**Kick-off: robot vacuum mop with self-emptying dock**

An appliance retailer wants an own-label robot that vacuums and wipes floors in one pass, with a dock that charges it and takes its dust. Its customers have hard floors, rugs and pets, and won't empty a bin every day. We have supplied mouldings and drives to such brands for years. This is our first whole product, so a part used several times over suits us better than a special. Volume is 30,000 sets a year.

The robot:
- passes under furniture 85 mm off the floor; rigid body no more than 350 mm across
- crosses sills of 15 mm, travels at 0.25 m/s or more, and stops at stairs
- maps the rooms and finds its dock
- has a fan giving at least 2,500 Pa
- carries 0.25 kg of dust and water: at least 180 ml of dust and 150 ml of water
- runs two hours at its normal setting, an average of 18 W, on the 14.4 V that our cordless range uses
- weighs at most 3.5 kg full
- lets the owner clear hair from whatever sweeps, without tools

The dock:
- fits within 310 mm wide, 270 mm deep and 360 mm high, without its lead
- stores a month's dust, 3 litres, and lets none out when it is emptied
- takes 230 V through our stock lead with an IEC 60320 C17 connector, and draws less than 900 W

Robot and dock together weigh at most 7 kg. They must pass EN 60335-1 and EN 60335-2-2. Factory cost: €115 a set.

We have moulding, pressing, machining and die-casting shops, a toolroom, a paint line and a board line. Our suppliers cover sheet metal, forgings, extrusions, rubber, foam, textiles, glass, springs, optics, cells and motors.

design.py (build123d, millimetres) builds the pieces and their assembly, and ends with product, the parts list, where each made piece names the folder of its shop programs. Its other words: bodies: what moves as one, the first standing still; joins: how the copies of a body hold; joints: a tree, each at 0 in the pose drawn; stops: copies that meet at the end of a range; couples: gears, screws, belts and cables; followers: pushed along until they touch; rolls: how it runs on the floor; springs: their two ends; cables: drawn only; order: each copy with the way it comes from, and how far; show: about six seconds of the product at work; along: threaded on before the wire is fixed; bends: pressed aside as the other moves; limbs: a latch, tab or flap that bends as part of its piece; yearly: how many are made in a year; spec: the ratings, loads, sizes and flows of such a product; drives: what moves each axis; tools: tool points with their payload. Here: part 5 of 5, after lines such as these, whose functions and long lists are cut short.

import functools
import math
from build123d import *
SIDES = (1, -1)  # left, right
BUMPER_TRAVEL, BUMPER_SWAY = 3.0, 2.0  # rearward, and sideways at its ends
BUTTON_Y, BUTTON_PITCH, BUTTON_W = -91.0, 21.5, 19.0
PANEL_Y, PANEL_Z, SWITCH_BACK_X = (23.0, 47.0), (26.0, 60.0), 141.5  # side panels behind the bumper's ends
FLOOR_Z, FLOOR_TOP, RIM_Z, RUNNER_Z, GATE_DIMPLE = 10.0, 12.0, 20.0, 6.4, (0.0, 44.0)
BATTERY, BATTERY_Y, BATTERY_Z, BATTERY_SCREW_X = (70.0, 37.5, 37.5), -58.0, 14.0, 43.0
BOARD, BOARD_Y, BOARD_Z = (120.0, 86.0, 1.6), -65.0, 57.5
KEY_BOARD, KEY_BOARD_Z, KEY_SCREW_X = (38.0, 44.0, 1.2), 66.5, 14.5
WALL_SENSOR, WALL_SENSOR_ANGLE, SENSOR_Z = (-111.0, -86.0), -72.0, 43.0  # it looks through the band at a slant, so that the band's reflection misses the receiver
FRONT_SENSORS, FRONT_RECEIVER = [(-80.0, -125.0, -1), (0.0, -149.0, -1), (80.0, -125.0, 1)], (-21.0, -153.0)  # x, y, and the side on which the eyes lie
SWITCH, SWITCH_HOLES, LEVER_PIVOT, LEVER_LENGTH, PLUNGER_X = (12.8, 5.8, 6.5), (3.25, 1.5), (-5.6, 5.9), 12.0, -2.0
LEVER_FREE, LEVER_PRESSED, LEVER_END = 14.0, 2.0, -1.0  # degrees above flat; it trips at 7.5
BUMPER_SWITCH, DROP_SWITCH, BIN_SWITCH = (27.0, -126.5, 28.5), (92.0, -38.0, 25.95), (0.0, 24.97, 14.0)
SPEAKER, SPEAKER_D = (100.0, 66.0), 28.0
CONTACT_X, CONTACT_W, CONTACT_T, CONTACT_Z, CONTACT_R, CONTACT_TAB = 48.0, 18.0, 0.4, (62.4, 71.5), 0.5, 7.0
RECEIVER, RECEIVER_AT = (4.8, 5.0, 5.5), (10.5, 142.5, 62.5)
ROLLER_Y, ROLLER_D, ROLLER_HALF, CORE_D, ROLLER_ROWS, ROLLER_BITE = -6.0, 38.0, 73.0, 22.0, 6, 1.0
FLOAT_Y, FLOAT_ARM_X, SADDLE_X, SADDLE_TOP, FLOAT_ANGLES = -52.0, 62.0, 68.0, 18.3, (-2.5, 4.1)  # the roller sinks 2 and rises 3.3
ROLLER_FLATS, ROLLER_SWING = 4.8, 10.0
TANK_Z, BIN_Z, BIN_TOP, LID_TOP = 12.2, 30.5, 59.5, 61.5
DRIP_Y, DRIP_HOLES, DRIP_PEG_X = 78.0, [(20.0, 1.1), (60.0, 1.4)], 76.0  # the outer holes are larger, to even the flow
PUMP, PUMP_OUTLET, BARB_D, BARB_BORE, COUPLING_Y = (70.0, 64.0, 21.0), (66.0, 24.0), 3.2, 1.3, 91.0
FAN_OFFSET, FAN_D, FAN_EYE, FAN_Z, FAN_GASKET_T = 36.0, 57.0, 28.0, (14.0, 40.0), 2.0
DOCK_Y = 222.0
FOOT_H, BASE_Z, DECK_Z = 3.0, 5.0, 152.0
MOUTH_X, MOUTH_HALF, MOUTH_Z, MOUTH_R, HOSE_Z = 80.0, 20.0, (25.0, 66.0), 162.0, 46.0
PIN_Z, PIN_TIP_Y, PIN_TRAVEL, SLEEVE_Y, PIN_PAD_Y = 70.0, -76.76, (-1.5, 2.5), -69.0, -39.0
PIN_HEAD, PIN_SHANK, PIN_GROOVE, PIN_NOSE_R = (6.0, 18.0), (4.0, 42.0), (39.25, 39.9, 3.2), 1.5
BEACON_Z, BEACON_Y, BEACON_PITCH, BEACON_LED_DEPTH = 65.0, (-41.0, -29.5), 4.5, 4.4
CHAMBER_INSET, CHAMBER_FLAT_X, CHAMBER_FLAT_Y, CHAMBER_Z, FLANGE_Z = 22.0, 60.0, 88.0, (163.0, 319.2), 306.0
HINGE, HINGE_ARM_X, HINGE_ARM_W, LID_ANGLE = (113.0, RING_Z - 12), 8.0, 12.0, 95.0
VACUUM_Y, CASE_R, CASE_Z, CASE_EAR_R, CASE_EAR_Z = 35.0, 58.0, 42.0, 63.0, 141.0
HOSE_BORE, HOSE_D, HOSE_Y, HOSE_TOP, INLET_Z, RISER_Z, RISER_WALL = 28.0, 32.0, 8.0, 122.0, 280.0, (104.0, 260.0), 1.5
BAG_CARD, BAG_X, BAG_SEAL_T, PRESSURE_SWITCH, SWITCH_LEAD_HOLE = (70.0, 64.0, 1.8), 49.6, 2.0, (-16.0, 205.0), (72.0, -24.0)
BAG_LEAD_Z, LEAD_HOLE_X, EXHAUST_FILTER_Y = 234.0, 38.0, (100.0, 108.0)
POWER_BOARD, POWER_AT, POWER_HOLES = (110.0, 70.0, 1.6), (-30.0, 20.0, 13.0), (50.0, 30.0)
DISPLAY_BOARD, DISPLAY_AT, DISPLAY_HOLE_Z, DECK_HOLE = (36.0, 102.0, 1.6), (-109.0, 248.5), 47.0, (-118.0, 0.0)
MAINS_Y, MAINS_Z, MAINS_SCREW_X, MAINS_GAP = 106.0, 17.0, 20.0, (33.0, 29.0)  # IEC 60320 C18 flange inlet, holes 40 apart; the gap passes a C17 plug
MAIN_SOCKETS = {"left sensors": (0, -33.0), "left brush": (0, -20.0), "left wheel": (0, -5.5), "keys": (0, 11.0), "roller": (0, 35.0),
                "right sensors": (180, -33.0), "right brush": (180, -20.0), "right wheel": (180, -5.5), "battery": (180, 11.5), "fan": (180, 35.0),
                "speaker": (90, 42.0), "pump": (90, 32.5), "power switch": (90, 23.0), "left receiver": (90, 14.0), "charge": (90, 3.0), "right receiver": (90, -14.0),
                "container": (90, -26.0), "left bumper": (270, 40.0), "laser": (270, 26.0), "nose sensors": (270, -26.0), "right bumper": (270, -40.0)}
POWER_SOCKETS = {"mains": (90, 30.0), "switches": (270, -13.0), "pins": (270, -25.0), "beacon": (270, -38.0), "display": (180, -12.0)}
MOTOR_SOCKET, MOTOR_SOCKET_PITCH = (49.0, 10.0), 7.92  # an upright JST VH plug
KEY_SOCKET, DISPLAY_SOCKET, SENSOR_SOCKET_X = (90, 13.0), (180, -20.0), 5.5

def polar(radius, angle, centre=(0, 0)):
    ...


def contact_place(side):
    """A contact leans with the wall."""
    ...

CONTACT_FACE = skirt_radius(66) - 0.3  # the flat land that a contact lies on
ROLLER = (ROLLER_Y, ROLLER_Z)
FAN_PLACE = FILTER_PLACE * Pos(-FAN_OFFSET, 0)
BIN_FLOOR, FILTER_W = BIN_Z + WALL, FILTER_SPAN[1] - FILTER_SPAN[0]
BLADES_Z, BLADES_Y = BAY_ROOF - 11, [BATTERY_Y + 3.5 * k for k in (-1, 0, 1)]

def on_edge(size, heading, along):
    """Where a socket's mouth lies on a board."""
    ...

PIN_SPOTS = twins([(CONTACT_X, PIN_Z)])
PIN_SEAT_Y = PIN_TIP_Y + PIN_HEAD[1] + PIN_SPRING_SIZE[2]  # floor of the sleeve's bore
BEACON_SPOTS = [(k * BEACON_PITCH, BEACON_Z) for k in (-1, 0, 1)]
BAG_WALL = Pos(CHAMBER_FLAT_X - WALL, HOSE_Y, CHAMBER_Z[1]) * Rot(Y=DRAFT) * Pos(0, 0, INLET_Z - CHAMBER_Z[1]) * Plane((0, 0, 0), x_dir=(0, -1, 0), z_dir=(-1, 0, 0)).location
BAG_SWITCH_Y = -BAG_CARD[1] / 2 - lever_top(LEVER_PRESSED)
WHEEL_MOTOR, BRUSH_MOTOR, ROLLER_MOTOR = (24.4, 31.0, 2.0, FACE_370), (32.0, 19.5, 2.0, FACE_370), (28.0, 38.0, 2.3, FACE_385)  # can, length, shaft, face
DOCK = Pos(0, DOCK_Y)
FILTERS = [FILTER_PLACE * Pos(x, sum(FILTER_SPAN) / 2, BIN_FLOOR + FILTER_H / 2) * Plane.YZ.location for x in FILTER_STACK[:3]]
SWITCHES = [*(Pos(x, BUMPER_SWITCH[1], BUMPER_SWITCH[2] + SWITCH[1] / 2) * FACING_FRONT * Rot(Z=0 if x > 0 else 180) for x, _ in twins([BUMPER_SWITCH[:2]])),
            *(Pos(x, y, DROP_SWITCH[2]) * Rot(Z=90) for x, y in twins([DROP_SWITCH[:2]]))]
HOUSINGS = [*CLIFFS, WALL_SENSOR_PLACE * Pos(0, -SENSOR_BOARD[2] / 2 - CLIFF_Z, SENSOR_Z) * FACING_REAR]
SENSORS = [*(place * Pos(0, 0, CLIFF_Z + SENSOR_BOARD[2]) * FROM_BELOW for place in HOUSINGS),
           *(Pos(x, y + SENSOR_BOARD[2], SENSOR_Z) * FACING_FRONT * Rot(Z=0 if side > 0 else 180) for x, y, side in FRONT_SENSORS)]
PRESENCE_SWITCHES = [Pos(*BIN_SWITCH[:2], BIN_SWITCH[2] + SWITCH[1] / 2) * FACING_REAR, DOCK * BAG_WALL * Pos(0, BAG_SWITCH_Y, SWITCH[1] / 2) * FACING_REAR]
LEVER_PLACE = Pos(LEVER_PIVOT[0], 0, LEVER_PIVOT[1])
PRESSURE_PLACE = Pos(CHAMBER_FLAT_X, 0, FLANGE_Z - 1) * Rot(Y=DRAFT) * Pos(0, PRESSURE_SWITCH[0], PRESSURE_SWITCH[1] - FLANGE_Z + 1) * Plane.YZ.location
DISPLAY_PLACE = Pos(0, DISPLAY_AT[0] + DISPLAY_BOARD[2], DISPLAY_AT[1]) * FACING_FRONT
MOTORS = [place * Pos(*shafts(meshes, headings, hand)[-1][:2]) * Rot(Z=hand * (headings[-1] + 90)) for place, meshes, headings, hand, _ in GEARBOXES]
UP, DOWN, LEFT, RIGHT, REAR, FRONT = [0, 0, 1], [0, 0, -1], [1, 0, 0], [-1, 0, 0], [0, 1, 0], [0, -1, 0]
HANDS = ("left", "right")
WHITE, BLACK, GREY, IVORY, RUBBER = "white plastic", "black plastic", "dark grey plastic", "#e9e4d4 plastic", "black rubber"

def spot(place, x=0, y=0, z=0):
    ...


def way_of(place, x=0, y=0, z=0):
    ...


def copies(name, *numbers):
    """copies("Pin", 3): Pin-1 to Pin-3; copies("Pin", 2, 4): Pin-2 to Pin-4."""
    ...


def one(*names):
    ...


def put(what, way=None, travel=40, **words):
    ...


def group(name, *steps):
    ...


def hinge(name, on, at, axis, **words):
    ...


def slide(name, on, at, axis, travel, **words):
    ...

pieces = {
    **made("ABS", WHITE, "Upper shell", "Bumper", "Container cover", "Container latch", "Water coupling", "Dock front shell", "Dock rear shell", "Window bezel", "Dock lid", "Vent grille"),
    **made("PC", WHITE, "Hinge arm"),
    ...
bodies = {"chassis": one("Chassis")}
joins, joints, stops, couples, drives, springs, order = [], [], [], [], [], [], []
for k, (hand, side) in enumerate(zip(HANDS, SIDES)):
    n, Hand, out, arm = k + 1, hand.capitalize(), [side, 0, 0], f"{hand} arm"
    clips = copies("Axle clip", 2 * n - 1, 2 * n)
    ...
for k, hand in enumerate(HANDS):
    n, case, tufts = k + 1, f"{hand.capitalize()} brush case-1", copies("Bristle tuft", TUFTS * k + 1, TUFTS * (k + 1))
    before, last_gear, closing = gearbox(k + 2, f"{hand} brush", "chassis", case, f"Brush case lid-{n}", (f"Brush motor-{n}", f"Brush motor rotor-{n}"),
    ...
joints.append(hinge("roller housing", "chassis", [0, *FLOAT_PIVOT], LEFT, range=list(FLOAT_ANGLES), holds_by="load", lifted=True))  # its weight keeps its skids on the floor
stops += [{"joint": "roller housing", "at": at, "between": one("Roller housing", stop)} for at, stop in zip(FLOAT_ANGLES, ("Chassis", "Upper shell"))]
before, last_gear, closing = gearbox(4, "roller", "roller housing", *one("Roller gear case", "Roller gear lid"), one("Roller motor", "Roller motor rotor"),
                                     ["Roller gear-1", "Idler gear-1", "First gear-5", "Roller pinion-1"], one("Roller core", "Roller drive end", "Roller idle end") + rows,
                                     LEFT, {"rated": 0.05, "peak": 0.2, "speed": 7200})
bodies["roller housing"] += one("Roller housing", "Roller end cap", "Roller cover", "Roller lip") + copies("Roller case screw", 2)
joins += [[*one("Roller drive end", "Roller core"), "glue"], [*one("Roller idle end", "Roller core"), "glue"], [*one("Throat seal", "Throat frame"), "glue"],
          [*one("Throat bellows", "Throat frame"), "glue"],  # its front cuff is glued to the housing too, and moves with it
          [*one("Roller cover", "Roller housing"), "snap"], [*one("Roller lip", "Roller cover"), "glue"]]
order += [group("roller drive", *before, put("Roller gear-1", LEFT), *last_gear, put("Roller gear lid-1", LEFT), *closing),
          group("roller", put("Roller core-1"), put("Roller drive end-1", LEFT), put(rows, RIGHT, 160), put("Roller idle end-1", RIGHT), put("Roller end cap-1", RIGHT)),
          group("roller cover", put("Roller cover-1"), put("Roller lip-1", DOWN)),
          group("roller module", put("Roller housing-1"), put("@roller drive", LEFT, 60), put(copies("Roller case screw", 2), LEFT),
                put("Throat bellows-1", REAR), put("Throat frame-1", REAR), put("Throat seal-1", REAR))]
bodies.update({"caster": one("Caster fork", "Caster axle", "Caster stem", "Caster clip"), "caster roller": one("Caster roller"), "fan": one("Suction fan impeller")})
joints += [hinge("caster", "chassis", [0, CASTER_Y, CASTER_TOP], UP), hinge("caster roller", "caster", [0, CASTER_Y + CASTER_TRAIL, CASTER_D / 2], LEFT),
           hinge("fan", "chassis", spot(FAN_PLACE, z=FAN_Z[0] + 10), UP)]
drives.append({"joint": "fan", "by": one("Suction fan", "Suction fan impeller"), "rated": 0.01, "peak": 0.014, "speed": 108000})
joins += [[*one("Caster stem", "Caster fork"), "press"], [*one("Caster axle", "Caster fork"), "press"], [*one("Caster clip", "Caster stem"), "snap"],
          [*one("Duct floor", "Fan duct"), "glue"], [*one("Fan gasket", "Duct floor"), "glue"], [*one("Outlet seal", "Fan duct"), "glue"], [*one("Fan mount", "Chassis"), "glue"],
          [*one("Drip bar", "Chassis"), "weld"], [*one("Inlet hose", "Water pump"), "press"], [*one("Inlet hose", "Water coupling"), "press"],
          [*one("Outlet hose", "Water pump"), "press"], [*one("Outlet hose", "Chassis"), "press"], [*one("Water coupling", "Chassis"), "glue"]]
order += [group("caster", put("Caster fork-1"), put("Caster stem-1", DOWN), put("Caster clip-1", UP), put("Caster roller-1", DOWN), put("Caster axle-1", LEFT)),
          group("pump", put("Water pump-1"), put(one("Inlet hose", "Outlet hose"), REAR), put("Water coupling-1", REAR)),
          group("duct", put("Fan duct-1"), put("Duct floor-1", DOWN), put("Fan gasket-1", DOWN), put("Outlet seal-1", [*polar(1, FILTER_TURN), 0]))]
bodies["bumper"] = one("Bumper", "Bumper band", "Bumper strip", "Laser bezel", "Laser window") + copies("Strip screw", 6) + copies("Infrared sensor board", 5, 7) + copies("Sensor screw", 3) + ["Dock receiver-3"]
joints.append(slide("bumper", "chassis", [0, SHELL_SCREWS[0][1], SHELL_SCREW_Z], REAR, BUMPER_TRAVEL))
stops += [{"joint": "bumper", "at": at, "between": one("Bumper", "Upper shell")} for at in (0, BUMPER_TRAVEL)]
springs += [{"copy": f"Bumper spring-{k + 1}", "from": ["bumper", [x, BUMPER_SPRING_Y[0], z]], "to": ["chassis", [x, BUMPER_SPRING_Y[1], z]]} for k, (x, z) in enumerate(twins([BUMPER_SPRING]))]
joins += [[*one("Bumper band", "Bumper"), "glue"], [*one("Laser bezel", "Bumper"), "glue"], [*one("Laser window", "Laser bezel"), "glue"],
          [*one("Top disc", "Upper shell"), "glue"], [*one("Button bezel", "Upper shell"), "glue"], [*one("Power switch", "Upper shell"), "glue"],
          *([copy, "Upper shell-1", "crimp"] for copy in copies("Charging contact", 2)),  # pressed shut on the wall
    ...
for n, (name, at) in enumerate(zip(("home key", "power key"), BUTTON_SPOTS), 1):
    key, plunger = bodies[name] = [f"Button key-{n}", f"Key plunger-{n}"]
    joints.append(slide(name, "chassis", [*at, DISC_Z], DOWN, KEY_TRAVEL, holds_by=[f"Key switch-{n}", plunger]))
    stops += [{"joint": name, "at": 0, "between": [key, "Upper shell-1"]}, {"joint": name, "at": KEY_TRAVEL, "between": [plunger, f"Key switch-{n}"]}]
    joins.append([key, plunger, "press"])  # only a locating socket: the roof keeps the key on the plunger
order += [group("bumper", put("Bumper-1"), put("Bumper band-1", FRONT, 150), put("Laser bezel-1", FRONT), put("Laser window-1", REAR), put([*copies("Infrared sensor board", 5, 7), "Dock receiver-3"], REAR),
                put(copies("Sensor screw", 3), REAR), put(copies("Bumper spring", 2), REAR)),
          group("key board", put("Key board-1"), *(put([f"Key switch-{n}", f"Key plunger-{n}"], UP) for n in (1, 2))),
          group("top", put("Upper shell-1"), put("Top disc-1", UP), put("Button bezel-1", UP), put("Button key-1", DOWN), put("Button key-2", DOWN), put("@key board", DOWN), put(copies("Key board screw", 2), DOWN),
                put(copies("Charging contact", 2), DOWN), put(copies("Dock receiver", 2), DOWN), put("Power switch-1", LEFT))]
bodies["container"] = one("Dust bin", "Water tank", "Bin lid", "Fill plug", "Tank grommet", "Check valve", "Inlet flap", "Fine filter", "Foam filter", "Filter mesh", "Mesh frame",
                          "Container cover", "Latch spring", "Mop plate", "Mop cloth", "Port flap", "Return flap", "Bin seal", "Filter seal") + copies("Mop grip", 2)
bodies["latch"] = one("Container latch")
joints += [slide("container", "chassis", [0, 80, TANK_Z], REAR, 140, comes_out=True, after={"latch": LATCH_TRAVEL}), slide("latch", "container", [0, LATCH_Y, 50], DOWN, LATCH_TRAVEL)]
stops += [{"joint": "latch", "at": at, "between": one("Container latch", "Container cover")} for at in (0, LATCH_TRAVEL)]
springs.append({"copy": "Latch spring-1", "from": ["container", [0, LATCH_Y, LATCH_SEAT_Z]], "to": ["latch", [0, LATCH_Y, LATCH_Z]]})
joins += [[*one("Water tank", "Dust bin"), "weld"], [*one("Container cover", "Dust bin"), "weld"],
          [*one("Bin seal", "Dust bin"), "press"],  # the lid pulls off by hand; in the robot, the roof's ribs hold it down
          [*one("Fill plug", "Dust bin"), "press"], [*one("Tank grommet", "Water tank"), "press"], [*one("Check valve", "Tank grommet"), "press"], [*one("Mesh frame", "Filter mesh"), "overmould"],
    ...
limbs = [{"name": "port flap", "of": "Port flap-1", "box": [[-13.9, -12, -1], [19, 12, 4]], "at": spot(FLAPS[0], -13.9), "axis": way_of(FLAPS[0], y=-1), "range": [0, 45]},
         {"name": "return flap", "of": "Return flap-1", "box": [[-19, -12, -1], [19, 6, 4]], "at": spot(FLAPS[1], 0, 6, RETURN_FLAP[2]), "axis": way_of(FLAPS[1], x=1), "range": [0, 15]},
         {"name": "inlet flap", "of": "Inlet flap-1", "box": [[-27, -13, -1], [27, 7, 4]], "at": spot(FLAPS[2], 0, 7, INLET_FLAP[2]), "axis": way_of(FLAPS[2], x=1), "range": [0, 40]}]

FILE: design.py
order += [group("container cover", put("Container cover-1"), put("Container latch-1", FRONT), put("Latch spring-1", FRONT)),
          group("mop", put("Mop plate-1"), put("Mop cloth-1", DOWN)),
          group("mesh filter", put("Filter mesh-1"), put("Mesh frame-1", way_of(FILTERS[2], z=1))),
          group("bin lid", put("Bin lid-1"), put("Bin seal-1", DOWN), put("Filter seal-1", DOWN)),
          group("container", put("Water tank-1"), put("Tank grommet-1", FRONT), put("Check valve-1", path=[[0, 4.2, 0], [0, 0, 30]]), put(copies("Mop grip", 2), DOWN), put("Dust bin-1", UP), put("Port flap-1", REAR), put(one("Return flap", "Inlet flap"), UP),
                put("@container cover", REAR), put("Fine filter-1", UP), put("@mesh filter", UP), put("Foam filter-1", UP), put("@bin lid", UP), put("Fill plug-1", UP))]

# ---- The robot goes together on its chassis
INWARD = way_of(HOUSINGS[3], z=1)
order += [group("battery", put("Battery pack-1"), put("Battery pad-1", UP)),
          group("wall sensor", put("Cliff housing-4"), put(copies("Cliff lens", 7, 8), INWARD), put("Infrared sensor board-4", INWARD)),
          put("Chassis-1"), put("Drip bar-1", DOWN), put(copies("Cliff housing", 3), UP, 60), put(copies("Cliff lens", 6), UP, 60), put(copies("Infrared sensor board", 3), UP, 60),
          *(put([f"Microswitch-{n}", f"Microswitch lever-{n}"], UP) for n in (1, 2, 3, 4)), put(one("Presence switch", "Presence switch lever"), UP),
          put("Speaker-1", UP, 60), put(["Battery connector-1", *copies("Connector blade", 3)], UP, 60), put(copies("Connector screw", 2), UP), put("@pump", UP, 60), put(copies("Pump screw", 2), UP, 60),
          put("@roller module", UP, 70), put(copies("Pivot cap", 2), UP, 60), put(copies("Pivot cap screw", 2), UP, 60),
          put("@left brush drive", UP, 70), put("@right brush drive", UP, 70), put(copies("Brush case screw", 6), UP, 60),
          put("@left wheel module", UP, 80), put("@right wheel module", UP, 80), put(copies("Wheel cover screw", 6), UP, 70), put("@wall sensor", UP, 60),
          put("Fan mount-1", UP, 70), put(one("Suction fan", "Suction fan impeller"), UP, 70), put("@duct", UP), put(copies("Duct screw", 2), UP),
          put("Laser rangefinder-1", UP), put(copies("Laser screw", 2), UP), put("Main board-1", UP), put(copies("Main board screw", 4), UP),
          put("@bumper", UP, 70), put("Bumper strip-1", FRONT, 170), put(copies("Strip screw", 6), DOWN), put("@container", REAR, 150),
          put("@top", UP, 70), put(copies("Shell screw", 6), DOWN, 70),
          put("@battery", DOWN, 60), put("Battery cover-1", DOWN), put(copies("Battery screw", 2), DOWN), put("@caster", DOWN), put("@left brush", DOWN), put("@right brush", DOWN),
          put("@roller", turn={"at": [ROLLER_HALF, *ROLLER], "axis": FRONT, "angle": ROLLER_SWING}, path=[spot(Rot(Y=-ROLLER_SWING), -4.6), [0, 0, -60]]), put("@roller cover", DOWN), put("@mop", DOWN)]

# ---- Dock
bodies["dock"] = (one("Dock base", "Dock floor", "Dock front shell", "Dock rear shell", "Window bezel", "Dock window", "Display board", "Top ring", "Vent grille", "Bag chamber",
                      "Chamber gasket", "Coarse filter", "Inlet elbow", "Riser pipe", "Riser hose", "Suction mouth", "Return mouth", "Beacon shade", "Motor case",
                      "Motor cushion", "Motor ring", "Vacuum motor", "Power board", "Mains inlet", "Bag holder", "Pressure switch", "Lead grommet", "Exhaust filter", "Mouth lip", "Return lip")
                  + ["Presence switch-2"]
                  + [copy for name, count in (("Dock floor screw", 4), ("Foot", 4), ("Display screw", 2), ("Ring screw", 4), ("Chamber screw", 4), ("Pin spring", 2), ("Motor case screw", 4),
                                              ("Power board screw", 4), ("Inlet screw", 2), ("Hinge pin", 2), ("Magnet", 1), ("Beacon LED", 3), ("Hose clamp", 2))
                     for copy in copies(name, count)])
bodies.update({"dock lid": one("Dock lid", "Lid seal") + copies("Hinge arm", 2) + ["Magnet-2"], "dock fan": one("Vacuum motor rotor"), "dust bag": one("Dust bag")})
joints += [slide("dock", "chassis", [0, DOCK_Y, 0], REAR, 400, loose=True),  # no guide joins them: the dock stands on the floor, and the robot drives off
           hinge("dock lid", "dock", spot(DOCK, 0, *HINGE), RIGHT, range=[0, LID_ANGLE], holds_by="hand"),  # open, it leans past centre; shut, two magnets hold it
           hinge("dock fan", "dock", spot(DOCK, 0, VACUUM_Y, 85), UP),
           slide("dust bag", "dock", spot(DOCK * BAG_WALL), way_of(BAG_WALL, y=1), 62, comes_out=True, after={"dock lid": LID_ANGLE})]
stops += [{"joint": "dock lid", "at": 0, "between": one("Dock lid", "Top ring")}, {"joint": "dock lid", "at": LID_ANGLE, "between": ["Hinge arm-1", "Hinge pin-2"]}]
drives.append({"joint": "dock fan", "by": one("Vacuum motor", "Vacuum motor rotor"), "rated": 0.13, "peak": 0.25, "speed": 180000})
for k, (hand, (x, z)) in enumerate(zip(HANDS, PIN_SPOTS)):
    name = f"{hand} pin"
    bodies[name] = [f"Charging pin-{k + 1}", f"Pin clip-{k + 1}"]
    joints.append(slide(name, "dock", spot(DOCK, x, SLEEVE_Y, z), REAR, 0, range=list(PIN_TRAVEL), after={"dock": 20}))
    stops += [{"joint": name, "at": at, "between": [copy, "Dock base-1"]} for at, copy in zip(PIN_TRAVEL[::-1], bodies[name])]
    springs.append({"copy": f"Pin spring-{k + 1}", "from": [name, spot(DOCK, x, PIN_TIP_Y + PIN_HEAD[1], z)], "to": ["dock", spot(DOCK, x, PIN_SEAT_Y, z)]})
    joins.append([*bodies[name], "snap"])
joins += [[*one("Window bezel", "Dock front shell"), "glue"], [*one("Dock window", "Window bezel"), "glue"], [*one("Lid seal", "Dock lid"), "glue"],
          *([copy, "Dock lid-1", "glue"] for copy in copies("Hinge arm", 2) + ["Magnet-2"]), *([copy, "Bag chamber-1", "press"] for copy in copies("Hinge pin", 2)), [*one("Magnet", "Bag chamber"), "glue"],
          *([copy, "Bag chamber-1", "glue"] for copy in [*one("Inlet elbow", "Bag holder", "Pressure switch"), "Presence switch-2"]), [*one("Riser pipe", "Inlet elbow"), "glue"],
          [*one("Riser hose", "Riser pipe"), "press"], [*one("Riser hose", "Suction mouth"), "press"], *([copy, "Riser hose-1", "clamp"] for copy in copies("Hose clamp", 2)),
          [*one("Lead grommet", "Motor case"), "press"], [*one("Exhaust filter", "Motor case"), "press"], *([copy, "Beacon shade-1", "glue"] for copy in copies("Beacon LED", 3)),
          [*one("Suction mouth", "Dock base"), "weld"], [*one("Return mouth", "Dock base"), "weld"], ["Mouth lip-1", "Suction mouth-1", "glue"], ["Return lip-1", "Return mouth-1", "glue"],
          *([rubber, other, "press"] for rubber in one("Motor ring", "Motor cushion") for other in one("Vacuum motor", "Motor case")),
          [*one("Beacon shade", "Dock base"), "glue"], [*one("Chamber gasket", "Dock base"), "glue"], [*one("Vent grille", "Dock rear shell"), "glue"], *([copy, "Dock floor-1", "glue"] for copy in copies("Foot", 4))]
order += [group("lid", put("Dock lid-1"), put(copies("Hinge arm", 2) + ["Magnet-2"], DOWN), put("Top ring-1", path=[[0, 11, 0], [0, 0, -60]]), put("Lid seal-1", DOWN)),
          group("front shell", put("Dock front shell-1"), put("Window bezel-1", FRONT), put("Dock window-1", FRONT), put("Display board-1", REAR), put(copies("Display screw", 2), REAR)),
          group("beacon", put("Beacon shade-1"), put(copies("Beacon LED", 3), REAR)),
          group("hose", put("Riser hose-1"), put("Hose clamp-1", UP), put("Hose clamp-2", FRONT)),
          group("base", put("Dock base-1"), put("@beacon", FRONT), put(copies("Pin spring", 2), FRONT, 60), put(copies("Charging pin", 2), FRONT, 70), put(copies("Pin clip", 2), DOWN, 80), put("Chamber gasket-1", UP)),
          group("vacuum unit", put("Motor case-1"), put("Lead grommet-1", DOWN), put("Exhaust filter-1", REAR), put("Motor cushion-1", UP, 120), put(one("Vacuum motor", "Vacuum motor rotor"), UP, 120),
                put("Motor ring-1", UP)),
          group("floor", put("Dock floor-1"), put("Power board-1", UP, 90), put(copies("Power board screw", 4), UP, 90), put("Mains inlet-1", REAR), put(copies("Inlet screw", 2), REAR), put(copies("Foot", 4), DOWN)),
          group("dock", put("Bag chamber-1"), put("Coarse filter-1", UP, 170), put(one("Inlet elbow", "Pressure switch"), LEFT, 80), put("Riser pipe-1", DOWN, 80), put("Magnet-1", UP),
                put("Bag holder-1", path=[[-10, 0, 0], [0, 0, 100]]), put(["Presence switch-2", "Presence switch lever-2"], path=[[-10, 0, 0], [0, 0, 100]]), put("Dust bag-1", path=[way_of(BAG_WALL, y=62), [-1.1, 0, 110]]),
                put("@lid", UP), put(copies("Hinge pin", 2), LEFT, 130), put(copies("Ring screw", 4), DOWN, 160), put("Dock rear shell-1", DOWN, 320), put("Vent grille-1", REAR), put("@front shell", path=[[0, 0, -2], [0, -140, 0]]),
                put("@base", DOWN, 270), put(copies("Chamber screw", 4), DOWN, 170), put("@hose", DOWN, 140), put(one("Suction mouth", "Return mouth"), FRONT, 80), put(one("Mouth lip", "Return lip"), FRONT, 60),
                put("@vacuum unit", DOWN, 160), put(copies("Motor case screw", 4), DOWN, 160),
                put("@floor", DOWN, 90), put(copies("Dock floor screw", 4), DOWN, 100)),
          put("@dock", REAR, 100)]

# ---- Each microswitch's own spring turns its lever up, against what works it
followers = []
for name, on, kind, n, cam in (("left bumper", "chassis", "Microswitch", 1, "Bumper-1"), ("right bumper", "chassis", "Microswitch", 2, "Bumper-1"),
                               ("left drop", "chassis", "Microswitch", 3, "Wheel motor-1"), ("right drop", "chassis", "Microswitch", 4, "Wheel motor-2"),
                               ("container", "chassis", "Presence switch", 1, "Water tank-1"), ("bag", "dock", "Presence switch", 2, "Dust bag-1")):
    places, drawn = (SWITCHES, LEVER_FREE) if kind == "Microswitch" else (PRESENCE_SWITCHES, LEVER_PRESSED)
    name, place, pair, ends = f"{name} switch", places[n - 1], [f"{kind} lever-{n}", f"{kind}-{n}"], [drawn - LEVER_FREE, drawn - LEVER_END]
    bodies[name] = pair[:1]
    joints.append(hinge(name, on, spot(place * LEVER_PLACE), way_of(place, y=1), range=ends, holds_by=pair[::-1]))
    stops += [{"joint": name, "at": at, "between": pair} for at in ends]
    followers.append({"joint": name, "between": [pair[0], cam], "toward": -1})

# ======== Cables ========
# Robot rails: VBAT, 14.4 V (12 to 16.8 V) 5 A from the pack through a fuse; +3V3, 0.5 A from a step-down converter that the power switch enables;
#   DOCK, 24 V 0.75 A through the two contacts to a stand-alone charger, which gives the pack 0.93 A up to 16.76 V.
#   Wheel motors, 1 A peak: an H-bridge each; their Hall encoders and the drop switches go to inputs; all through the two wheel plugs.
#   Side brushes 0.4 A each and roller 2 A peak: a low-side MOSFET, a diode and a shunt each; pump 0.1 A. Fan 2.1 A: VBAT, speed and tachometer to its own driver.
#   Cliff, wall and front infrared boards, laser (I2C), dock receivers, bumper and container switches and keys: +3V3 and inputs. Speaker: a bridge amplifier.
#   Either key, a dropped wheel, a cliff or a missing container stops all drives, through the controller.
# Dock rails: 230 V through a fuse to the relay of the vacuum motor (3.5 A for 12 s) and to a supply module; 24 V 0.9 A to the pins; +5V for the three beams and the display.
#   The bag's switch enables the motor, and the pressure switch lights the bag-full lamp. The plug-in mains cord is left off
RED, BLUE, BROWN, SLEEVE = "red rubber", "blue rubber", "brown rubber", "grey rubber"
cables = []


def loom(d, finish, *points, body="chassis", frame=Location()):
    """A cable through points (x, y, z); a fourth word names the body that carries a point."""
    spots = [(frame * Pos(*p[:3])).position for p in points]
    ways = [(b - a).normalized() for a, b in zip(spots, spots[1:])]
    cables.append({"d": d, "finish": finish, "through": [[p[3] if len(p) > 3 else body, [round(v, 2) for v in at], [round(v, 3) for v in (a + b).normalized()]]
                                                         for p, at, a, b in zip(points, spots, ways[:1] + ways, ways + ways[-1:])]})


def leads(d, ends, apart, *points, colours=(RED, RUBBER), **words):
    """Two wires from the ends, each a list of points, that run on side by side."""
    for end, way, colour in zip(ends, SIDES, colours):
        loom(d, colour, *end, *((*(Vector(p[:3]) + Vector(apart) * way), *p[3:]) for p in points), **words)


def plug(place, size, heading, along, height=2.5, depth=0):
    """The last two points of a cable, square into a socket."""
    mouth = on_edge(size, heading, along)
    return [tuple(spot(place, *polar(out, heading, mouth), size[2] + height)) for out in (5, -depth)]


def main(name, depth=0):
    return plug(Pos(0, BOARD_Y, BOARD_Z), BOARD, *MAIN_SOCKETS[name], depth=depth)


def power(name, height=2.5):
    return plug(Pos(*POWER_AT), POWER_BOARD, *POWER_SOCKETS[name], height)


def service_loop(centre, radius, start, z0, z1, arc=360):
    """Slack by which a loom is plugged in before its cover closes."""
    return [(*polar(radius, start + step, centre), z0 + (z1 - z0) * step / arc) for step in range(0, arc + 1, 60)]


def tags(k, size):
    return [spot(MOTORS[k], 0, way * (size[0] / 2 - 3), -size[1] - 2.4) for way in SIDES]


def sensor_loom(k, socket, *points, body="chassis"):
    leads(1, [[(*spot(SENSORS[k], SENSOR_SOCKET_X, way, -out), body) for out in (0, 3)] for way in SIDES], (0.4, 0.4, 0), *points, *main(socket))


for k, (hand, s) in enumerate(zip(HANDS, SIDES)):
    arm = f"{hand} arm"
    leads(1.1, [[(x, y, z, arm), (x - s * 4, y, z, arm)] for x, y, z in tags(k, WHEEL_MOTOR)], (0, 0, 0.6), (s * 74, -48, 50), (s * 76, -60, 54), (s * 73, -68, 60), *main(f"{hand} wheel"))
    x, y, z = spot(MOTORS[k], 9, 0, -WHEEL_MOTOR[1])
    loom(1.4, SLEEVE, (x, y, z, arm), (x - s * 5, y, z, arm), (s * 77, -52, 45), (s * 80, -63, 51), (s * 75, -71, 59), *main(f"{hand} wheel"))
    leads(0.9, [[(s * (DROP_SWITCH[0] - SWITCH[1] / 2), y, 30.5), (s * 85, y, 30.5)] for y in (-40.5, -43)], (0, 0, 0.5), (s * 80, -52, 36), (s * 83, -68, 49), (s * 75, -73.5, 59), *main(f"{hand} wheel"))
    leads(1.1, [[(x, y, z), (x + s * 4, y + 2, z + 2.2)] for x, y, z in tags(k + 2, BRUSH_MOTOR)], (0, 0.6, 0), (s * 66, -90, 53.6), (s * 71, -87, 58), *main(f"{hand} brush"))
    leads(0.9, [[(s * x, BUMPER_SWITCH[1], 33.4), (s * x, BUMPER_SWITCH[1] + 3, 34.4)] for x in (BUMPER_SWITCH[0] + 5, BUMPER_SWITCH[0])], (s * 0.5, 0, 0), (s * 36, -120, 44), (s * 40, -119, 56), *main(f"{hand} bumper"))
    sensor_loom(1 + s, f"{hand} sensors", (s * 108, -47.5, 24), (s * 97, -48.3, 23.5), (s * 89, -54, 27), (s * 88, -72, 42), (s * 82, -92, 54), (s * 73, -98, 60))
    sensor_loom(5 + s, f"{hand} sensors", (s * 80, -113, 46), (s * 75, -100, 59), body="bumper")
    leads(1, [[(s * (RECEIVER_AT[0] + 0.8) + way * 0.6, RECEIVER_AT[1] - back, 65) for back in (2.5, 9)] for way in SIDES], (0.5, 0, 0), (s * 13, 100, 66), (s * 13, 28, 68.5), (s * 14, -8, 66), *main(f"{hand} receiver"))
    loom(1.3, RED if s > 0 else RUBBER, *(spot(contact_place(s), 0, CONTACT_FACE - back, 67) for back in (2 + CONTACT_T, 8)), (s * 27, 95, 68), (s * 26, 10, 68), (s * 23, -5, 66), (s * 6, -10, 64),
         *((x + s, y, z) for x, y, z in main("charge", 5)))
sensor_loom(1, "nose sensors", (0, -134, 36), (-16, -127, 47), (-25, -120, 57))
sensor_loom(5, "nose sensors", (-12, -136, 47), (-25, -123, 58), body="bumper")
sensor_loom(3, "right sensors", (-96, -84, 47), (-78, -96, 59))
leads(0.9, [[(FRONT_RECEIVER[0] + way, FRONT_RECEIVER[1] + RECEIVER[1] + back, SENSOR_Z, "bumper") for back in (0, 4)] for way in SIDES], (0.5, 0, 0), (-30, -135, 46), (-39, -122, 56), *main("right bumper"))
leads(0.9, [[(way * 2.5, BIN_SWITCH[1] - back, 18.8) for back in (0, 1.5)] for way in SIDES], (0, 0, 0.5), (-14, 22, 19), (-36, 22, 22), (-42, 17, 46), (-38, 2, 62), (-29, -9, 63), *main("container"))
leads(1.1, [[(x, -131 - way, 63) for x in (18, 22)] for way in SIDES], (0.6, 0, 0), (27, -122, 62), *main("laser"))
leads(1, [plug(Pos(-way, BUTTON_Y, KEY_BOARD_Z), KEY_BOARD, *KEY_SOCKET, 1.5)[::-1] for way in SIDES], (0, 0.4, 0.4), (18, -58, 69.5), *service_loop((32, -72), 16, 120, 69.6, 67, 300),
      (58, -47, 67), (69, -48, 64), *main("keys"))
leads(1.6, [[spot(FAN_PLACE, way - 14, -20, FAN_Z[1] + up) for up in (0, 6)] for way in SIDES], (0.7, 0.5, 0), (-86, 22, 56), (-80, -16, 60), (-74, -28, 61.5), *main("fan", 5))
leads(1.6, [[(-BATTERY[0] / 2 - out, y, 46) for out in (6, 12)] for y in BLADES_Y[::-2]], (0, 1, 0), (-62, -53, 48), (-70, -53, 55), *main("battery", 9))
loom(0.9, "white rubber", *((-BATTERY[0] / 2 - out, BLADES_Y[1], 46) for out in (6, 12)), (-63, -53, 45), (-72, -53, 55), *main("battery", 9))
leads(1.3, [[(x, y, z, "roller housing"), (x - 1.2, y - 1.5, z + 2.5, "roller housing")] for x, y, z in tags(4, ROLLER_MOTOR)], (0, 0, 0.7), (41, 8, 59), (56, -8, 56), (71, -20, 59), (70, -28, 61), *main("roller"))
leads(1.1, [[(PUMP[0] + way * 2, PUMP[1] - 16, PUMP[2] + up) for up in (11, 17)] for way in SIDES], (0.6, 0, 0), (62, 50, 58), (46, 50, 66), (32, 34, 66), (32, -4, 66), *main("pump"))
leads(0.9, [[(SPEAKER[0] + way * 3, SPEAKER[1], FLOOR_TOP + up) for up in (5.5, 12)] for way in SIDES], (0.5, 0, 0), (92, 60, 56), (70, 53, 68), (46, 47, 69), (35, 30, 69), (38, -4, 66), *main("speaker"))
leads(0.9, [[(144, sum(PANEL_Y) / 2 + way * 1.5, z) for z in (49.5, 54)] for way in SIDES], (0, 0, 0.5), (140, 43, 62), (126, 50, 65), (80, 57, 66), (44, 54, 69), (29, 34, 68.5), (27, -4, 66), *main("power switch"))

IN_DOCK = {"body": "dock", "frame": DOCK}
leads(2, [[(way * 7, MAINS_Y - back, MAINS_Z - 2) for back in (20, 25)] for way in SIDES], (2.5, 0, 0), (0, 70, 18), *power("mains", 4), colours=(BROWN, BLUE), **IN_DOCK)
MOTOR_PINS = [(POWER_AT[0] + MOTOR_SOCKET[0], POWER_AT[1] + MOTOR_SOCKET[1] - way * MOTOR_SOCKET_PITCH / 2) for way in SIDES]
for way, colour, (x, y) in zip(SIDES, (BROWN, BLUE), MOTOR_PINS):
    lead_y = VACUUM_Y - way * 1.05
    loom(2, colour, (35, VACUUM_Y - way * 2.5, 72), (LEAD_HOLE_X, VACUUM_Y - way * 2, 70), (LEAD_HOLE_X + 1, lead_y, 62), (LEAD_HOLE_X, lead_y, CASE_Z + 4), (LEAD_HOLE_X, lead_y, CASE_Z - 2), (LEAD_HOLE_X + 1, lead_y, CASE_Z - 6),
         *service_loop((50, 48), 18 + way * 1.2, 270, 31, 17, 600), (27, y + 4, 33), (x, y, 34), (x, y, POWER_AT[2] + 9), **IN_DOCK)


def to_floor(k):
    """The way of the k-th loom to the front edge of the power board, with a loop of slack."""
    return [*service_loop((-90, 22), 22, 300, 124 - 18 * k, 112 - 18 * k, 300), (-98 - 2 * k, -8, 46), (-92 - k, -20 - k, 24 - 2 * k)]


PIN_TAILS = [[(x, PIN_TIP_Y + PIN_SHANK[1] + back, z, f"{hand} pin") for back in (0, 4)] for hand, (x, z) in zip(HANDS, PIN_SPOTS)]
leads(1.3, [[*PIN_TAILS[0], (46, -22, 84), (20, -28, 98), (-20, -28, 100)], [*PIN_TAILS[1], (-46, -24, 84)]], (0.7, 0, 0.7), (-56, -18, 102), *to_floor(1), (-64, -27, 20), *power("pins"), **IN_DOCK)
for x, z in BEACON_SPOTS:
    leads(0.7, [[(x + way * aside, BEACON_Y[1] + 5 + aside, z + way * 1.25 + aside) for aside in (0, 1.2)] for way in SIDES], (0.4, 0, 0), (x - 2, -25, 74), (-24, -27, 84 + x / 3), (-56, -16, 86 + x / 3),
          *((a, b, c + x / 3) for a, b, c in to_floor(2)), (-74, -24, 18), *power("beacon"), **IN_DOCK)
BAG_LEADS = [[*(spot(BAG_WALL, way * 0.5, BAG_SWITCH_Y - down, 3) for down in (0, 2.4)), *((x, HOSE_Y - way * 0.5, BAG_LEAD_Z) for x in (54, 61)), (64, -6, 228), (76, -22, 216)] for way in SIDES]
PRESSURE_LEADS = [[spot(PRESSURE_PLACE, 0, way * 3, out) for out in (14, 17)] for way in SIDES]
for k, ends in enumerate((BAG_LEADS, PRESSURE_LEADS)):
    leads(0.9, ends, (0.5, 0, 0), *((x, y - k, z - k) for x, y, z in [(77, -24, 186), (*SWITCH_LEAD_HOLE, DECK_Z), (62, -25, 132), (20, -28, 126), (-20, -28, 126), (-56, -16, 125), *to_floor(0), (-56, -29, 23)]),
          *power("switches"), **IN_DOCK)
leads(1.5, [plug(DISPLAY_PLACE * Pos(0, way), DISPLAY_BOARD, *DISPLAY_SOCKET)[::-1] for way in SIDES], (0, 0.8, 0), (-52, -100, 226), (-90, -77, 214), (-116, -46, 196), (-123, -12, 176),
      (*DECK_HOLE, DECK_Z), (*DECK_HOLE, 76), *service_loop((-90, 22), 22, 240, 66, 46, 240), (-108, 32, 40), (-112, 18, 30), (-102, 8, 20), *power("display"), **IN_DOCK)


def at_work(stage, out):
    return {"roll": out, "dock": out, "left brush": 1080 * stage, "right brush": -1080 * stage, "roller": 2880 * stage, "fan": 7200 * stage}


product = {
    "name": "Robot vacuum cleaner and mop with self-emptying dock",
    "yearly": 30000,
    "pieces": pieces,
    "bodies": bodies,
    "joins": joins,
    "joints": joints,
    "stops": stops,
    "couples": couples,
    "drives": drives,
    "springs": springs,
    "limbs": limbs,
    "followers": followers,
    "bends": [["Throat bellows-1", "Roller housing-1"]],
    "rolls": {"along": FRONT, "wheels": [["left wheel", "Tyre-1"], ["right wheel", "Tyre-2"], ["caster roller", "Caster roller-1"]]},
    "cables": cables,
    "order": order,
    "tools": [{"on": "Dust bin-1", "at": [0, 80, BIN_FLOOR], "payload_kg": 0.25}],
    "show": [{"move": at_work(1, 260), "seconds": 2.2, "steady": True},
             {"move": {"bumper": BUMPER_TRAVEL, "roller housing": FLOAT_ANGLES[1] / 2, "caster": 60}, "seconds": 0.3},
             {"move": {"bumper": 0, "roller housing": 0, "caster": 180}, "seconds": 0.3},
             {"move": at_work(2, 0), "seconds": 2, "steady": True},
             {"move": {"dock fan": 7200, "caster": 360}, "light": True, "seconds": 0.7, "steady": True},
             {"move": {"dock lid": LID_ANGLE - 5}, "seconds": 0.8}],
    "spec": {"grams": 5950,
             "volts": 14.4, "watts": 18, "run_hours": 2,
             "flows": [{"of": "water", "in": [0, 80, TANK_Z + 8], "out": [PUMP_OUTLET[0], DRIP_Y, FLOOR_Z + 1], "bore": 0.6},
                       {"of": "air", "in": spot(DOCK, MOUTH_X, -50, HOSE_Z), "out": spot(DOCK, CHAMBER_FLAT_X - 1, HOSE_Y, INLET_Z), "bore": 20}]},
}
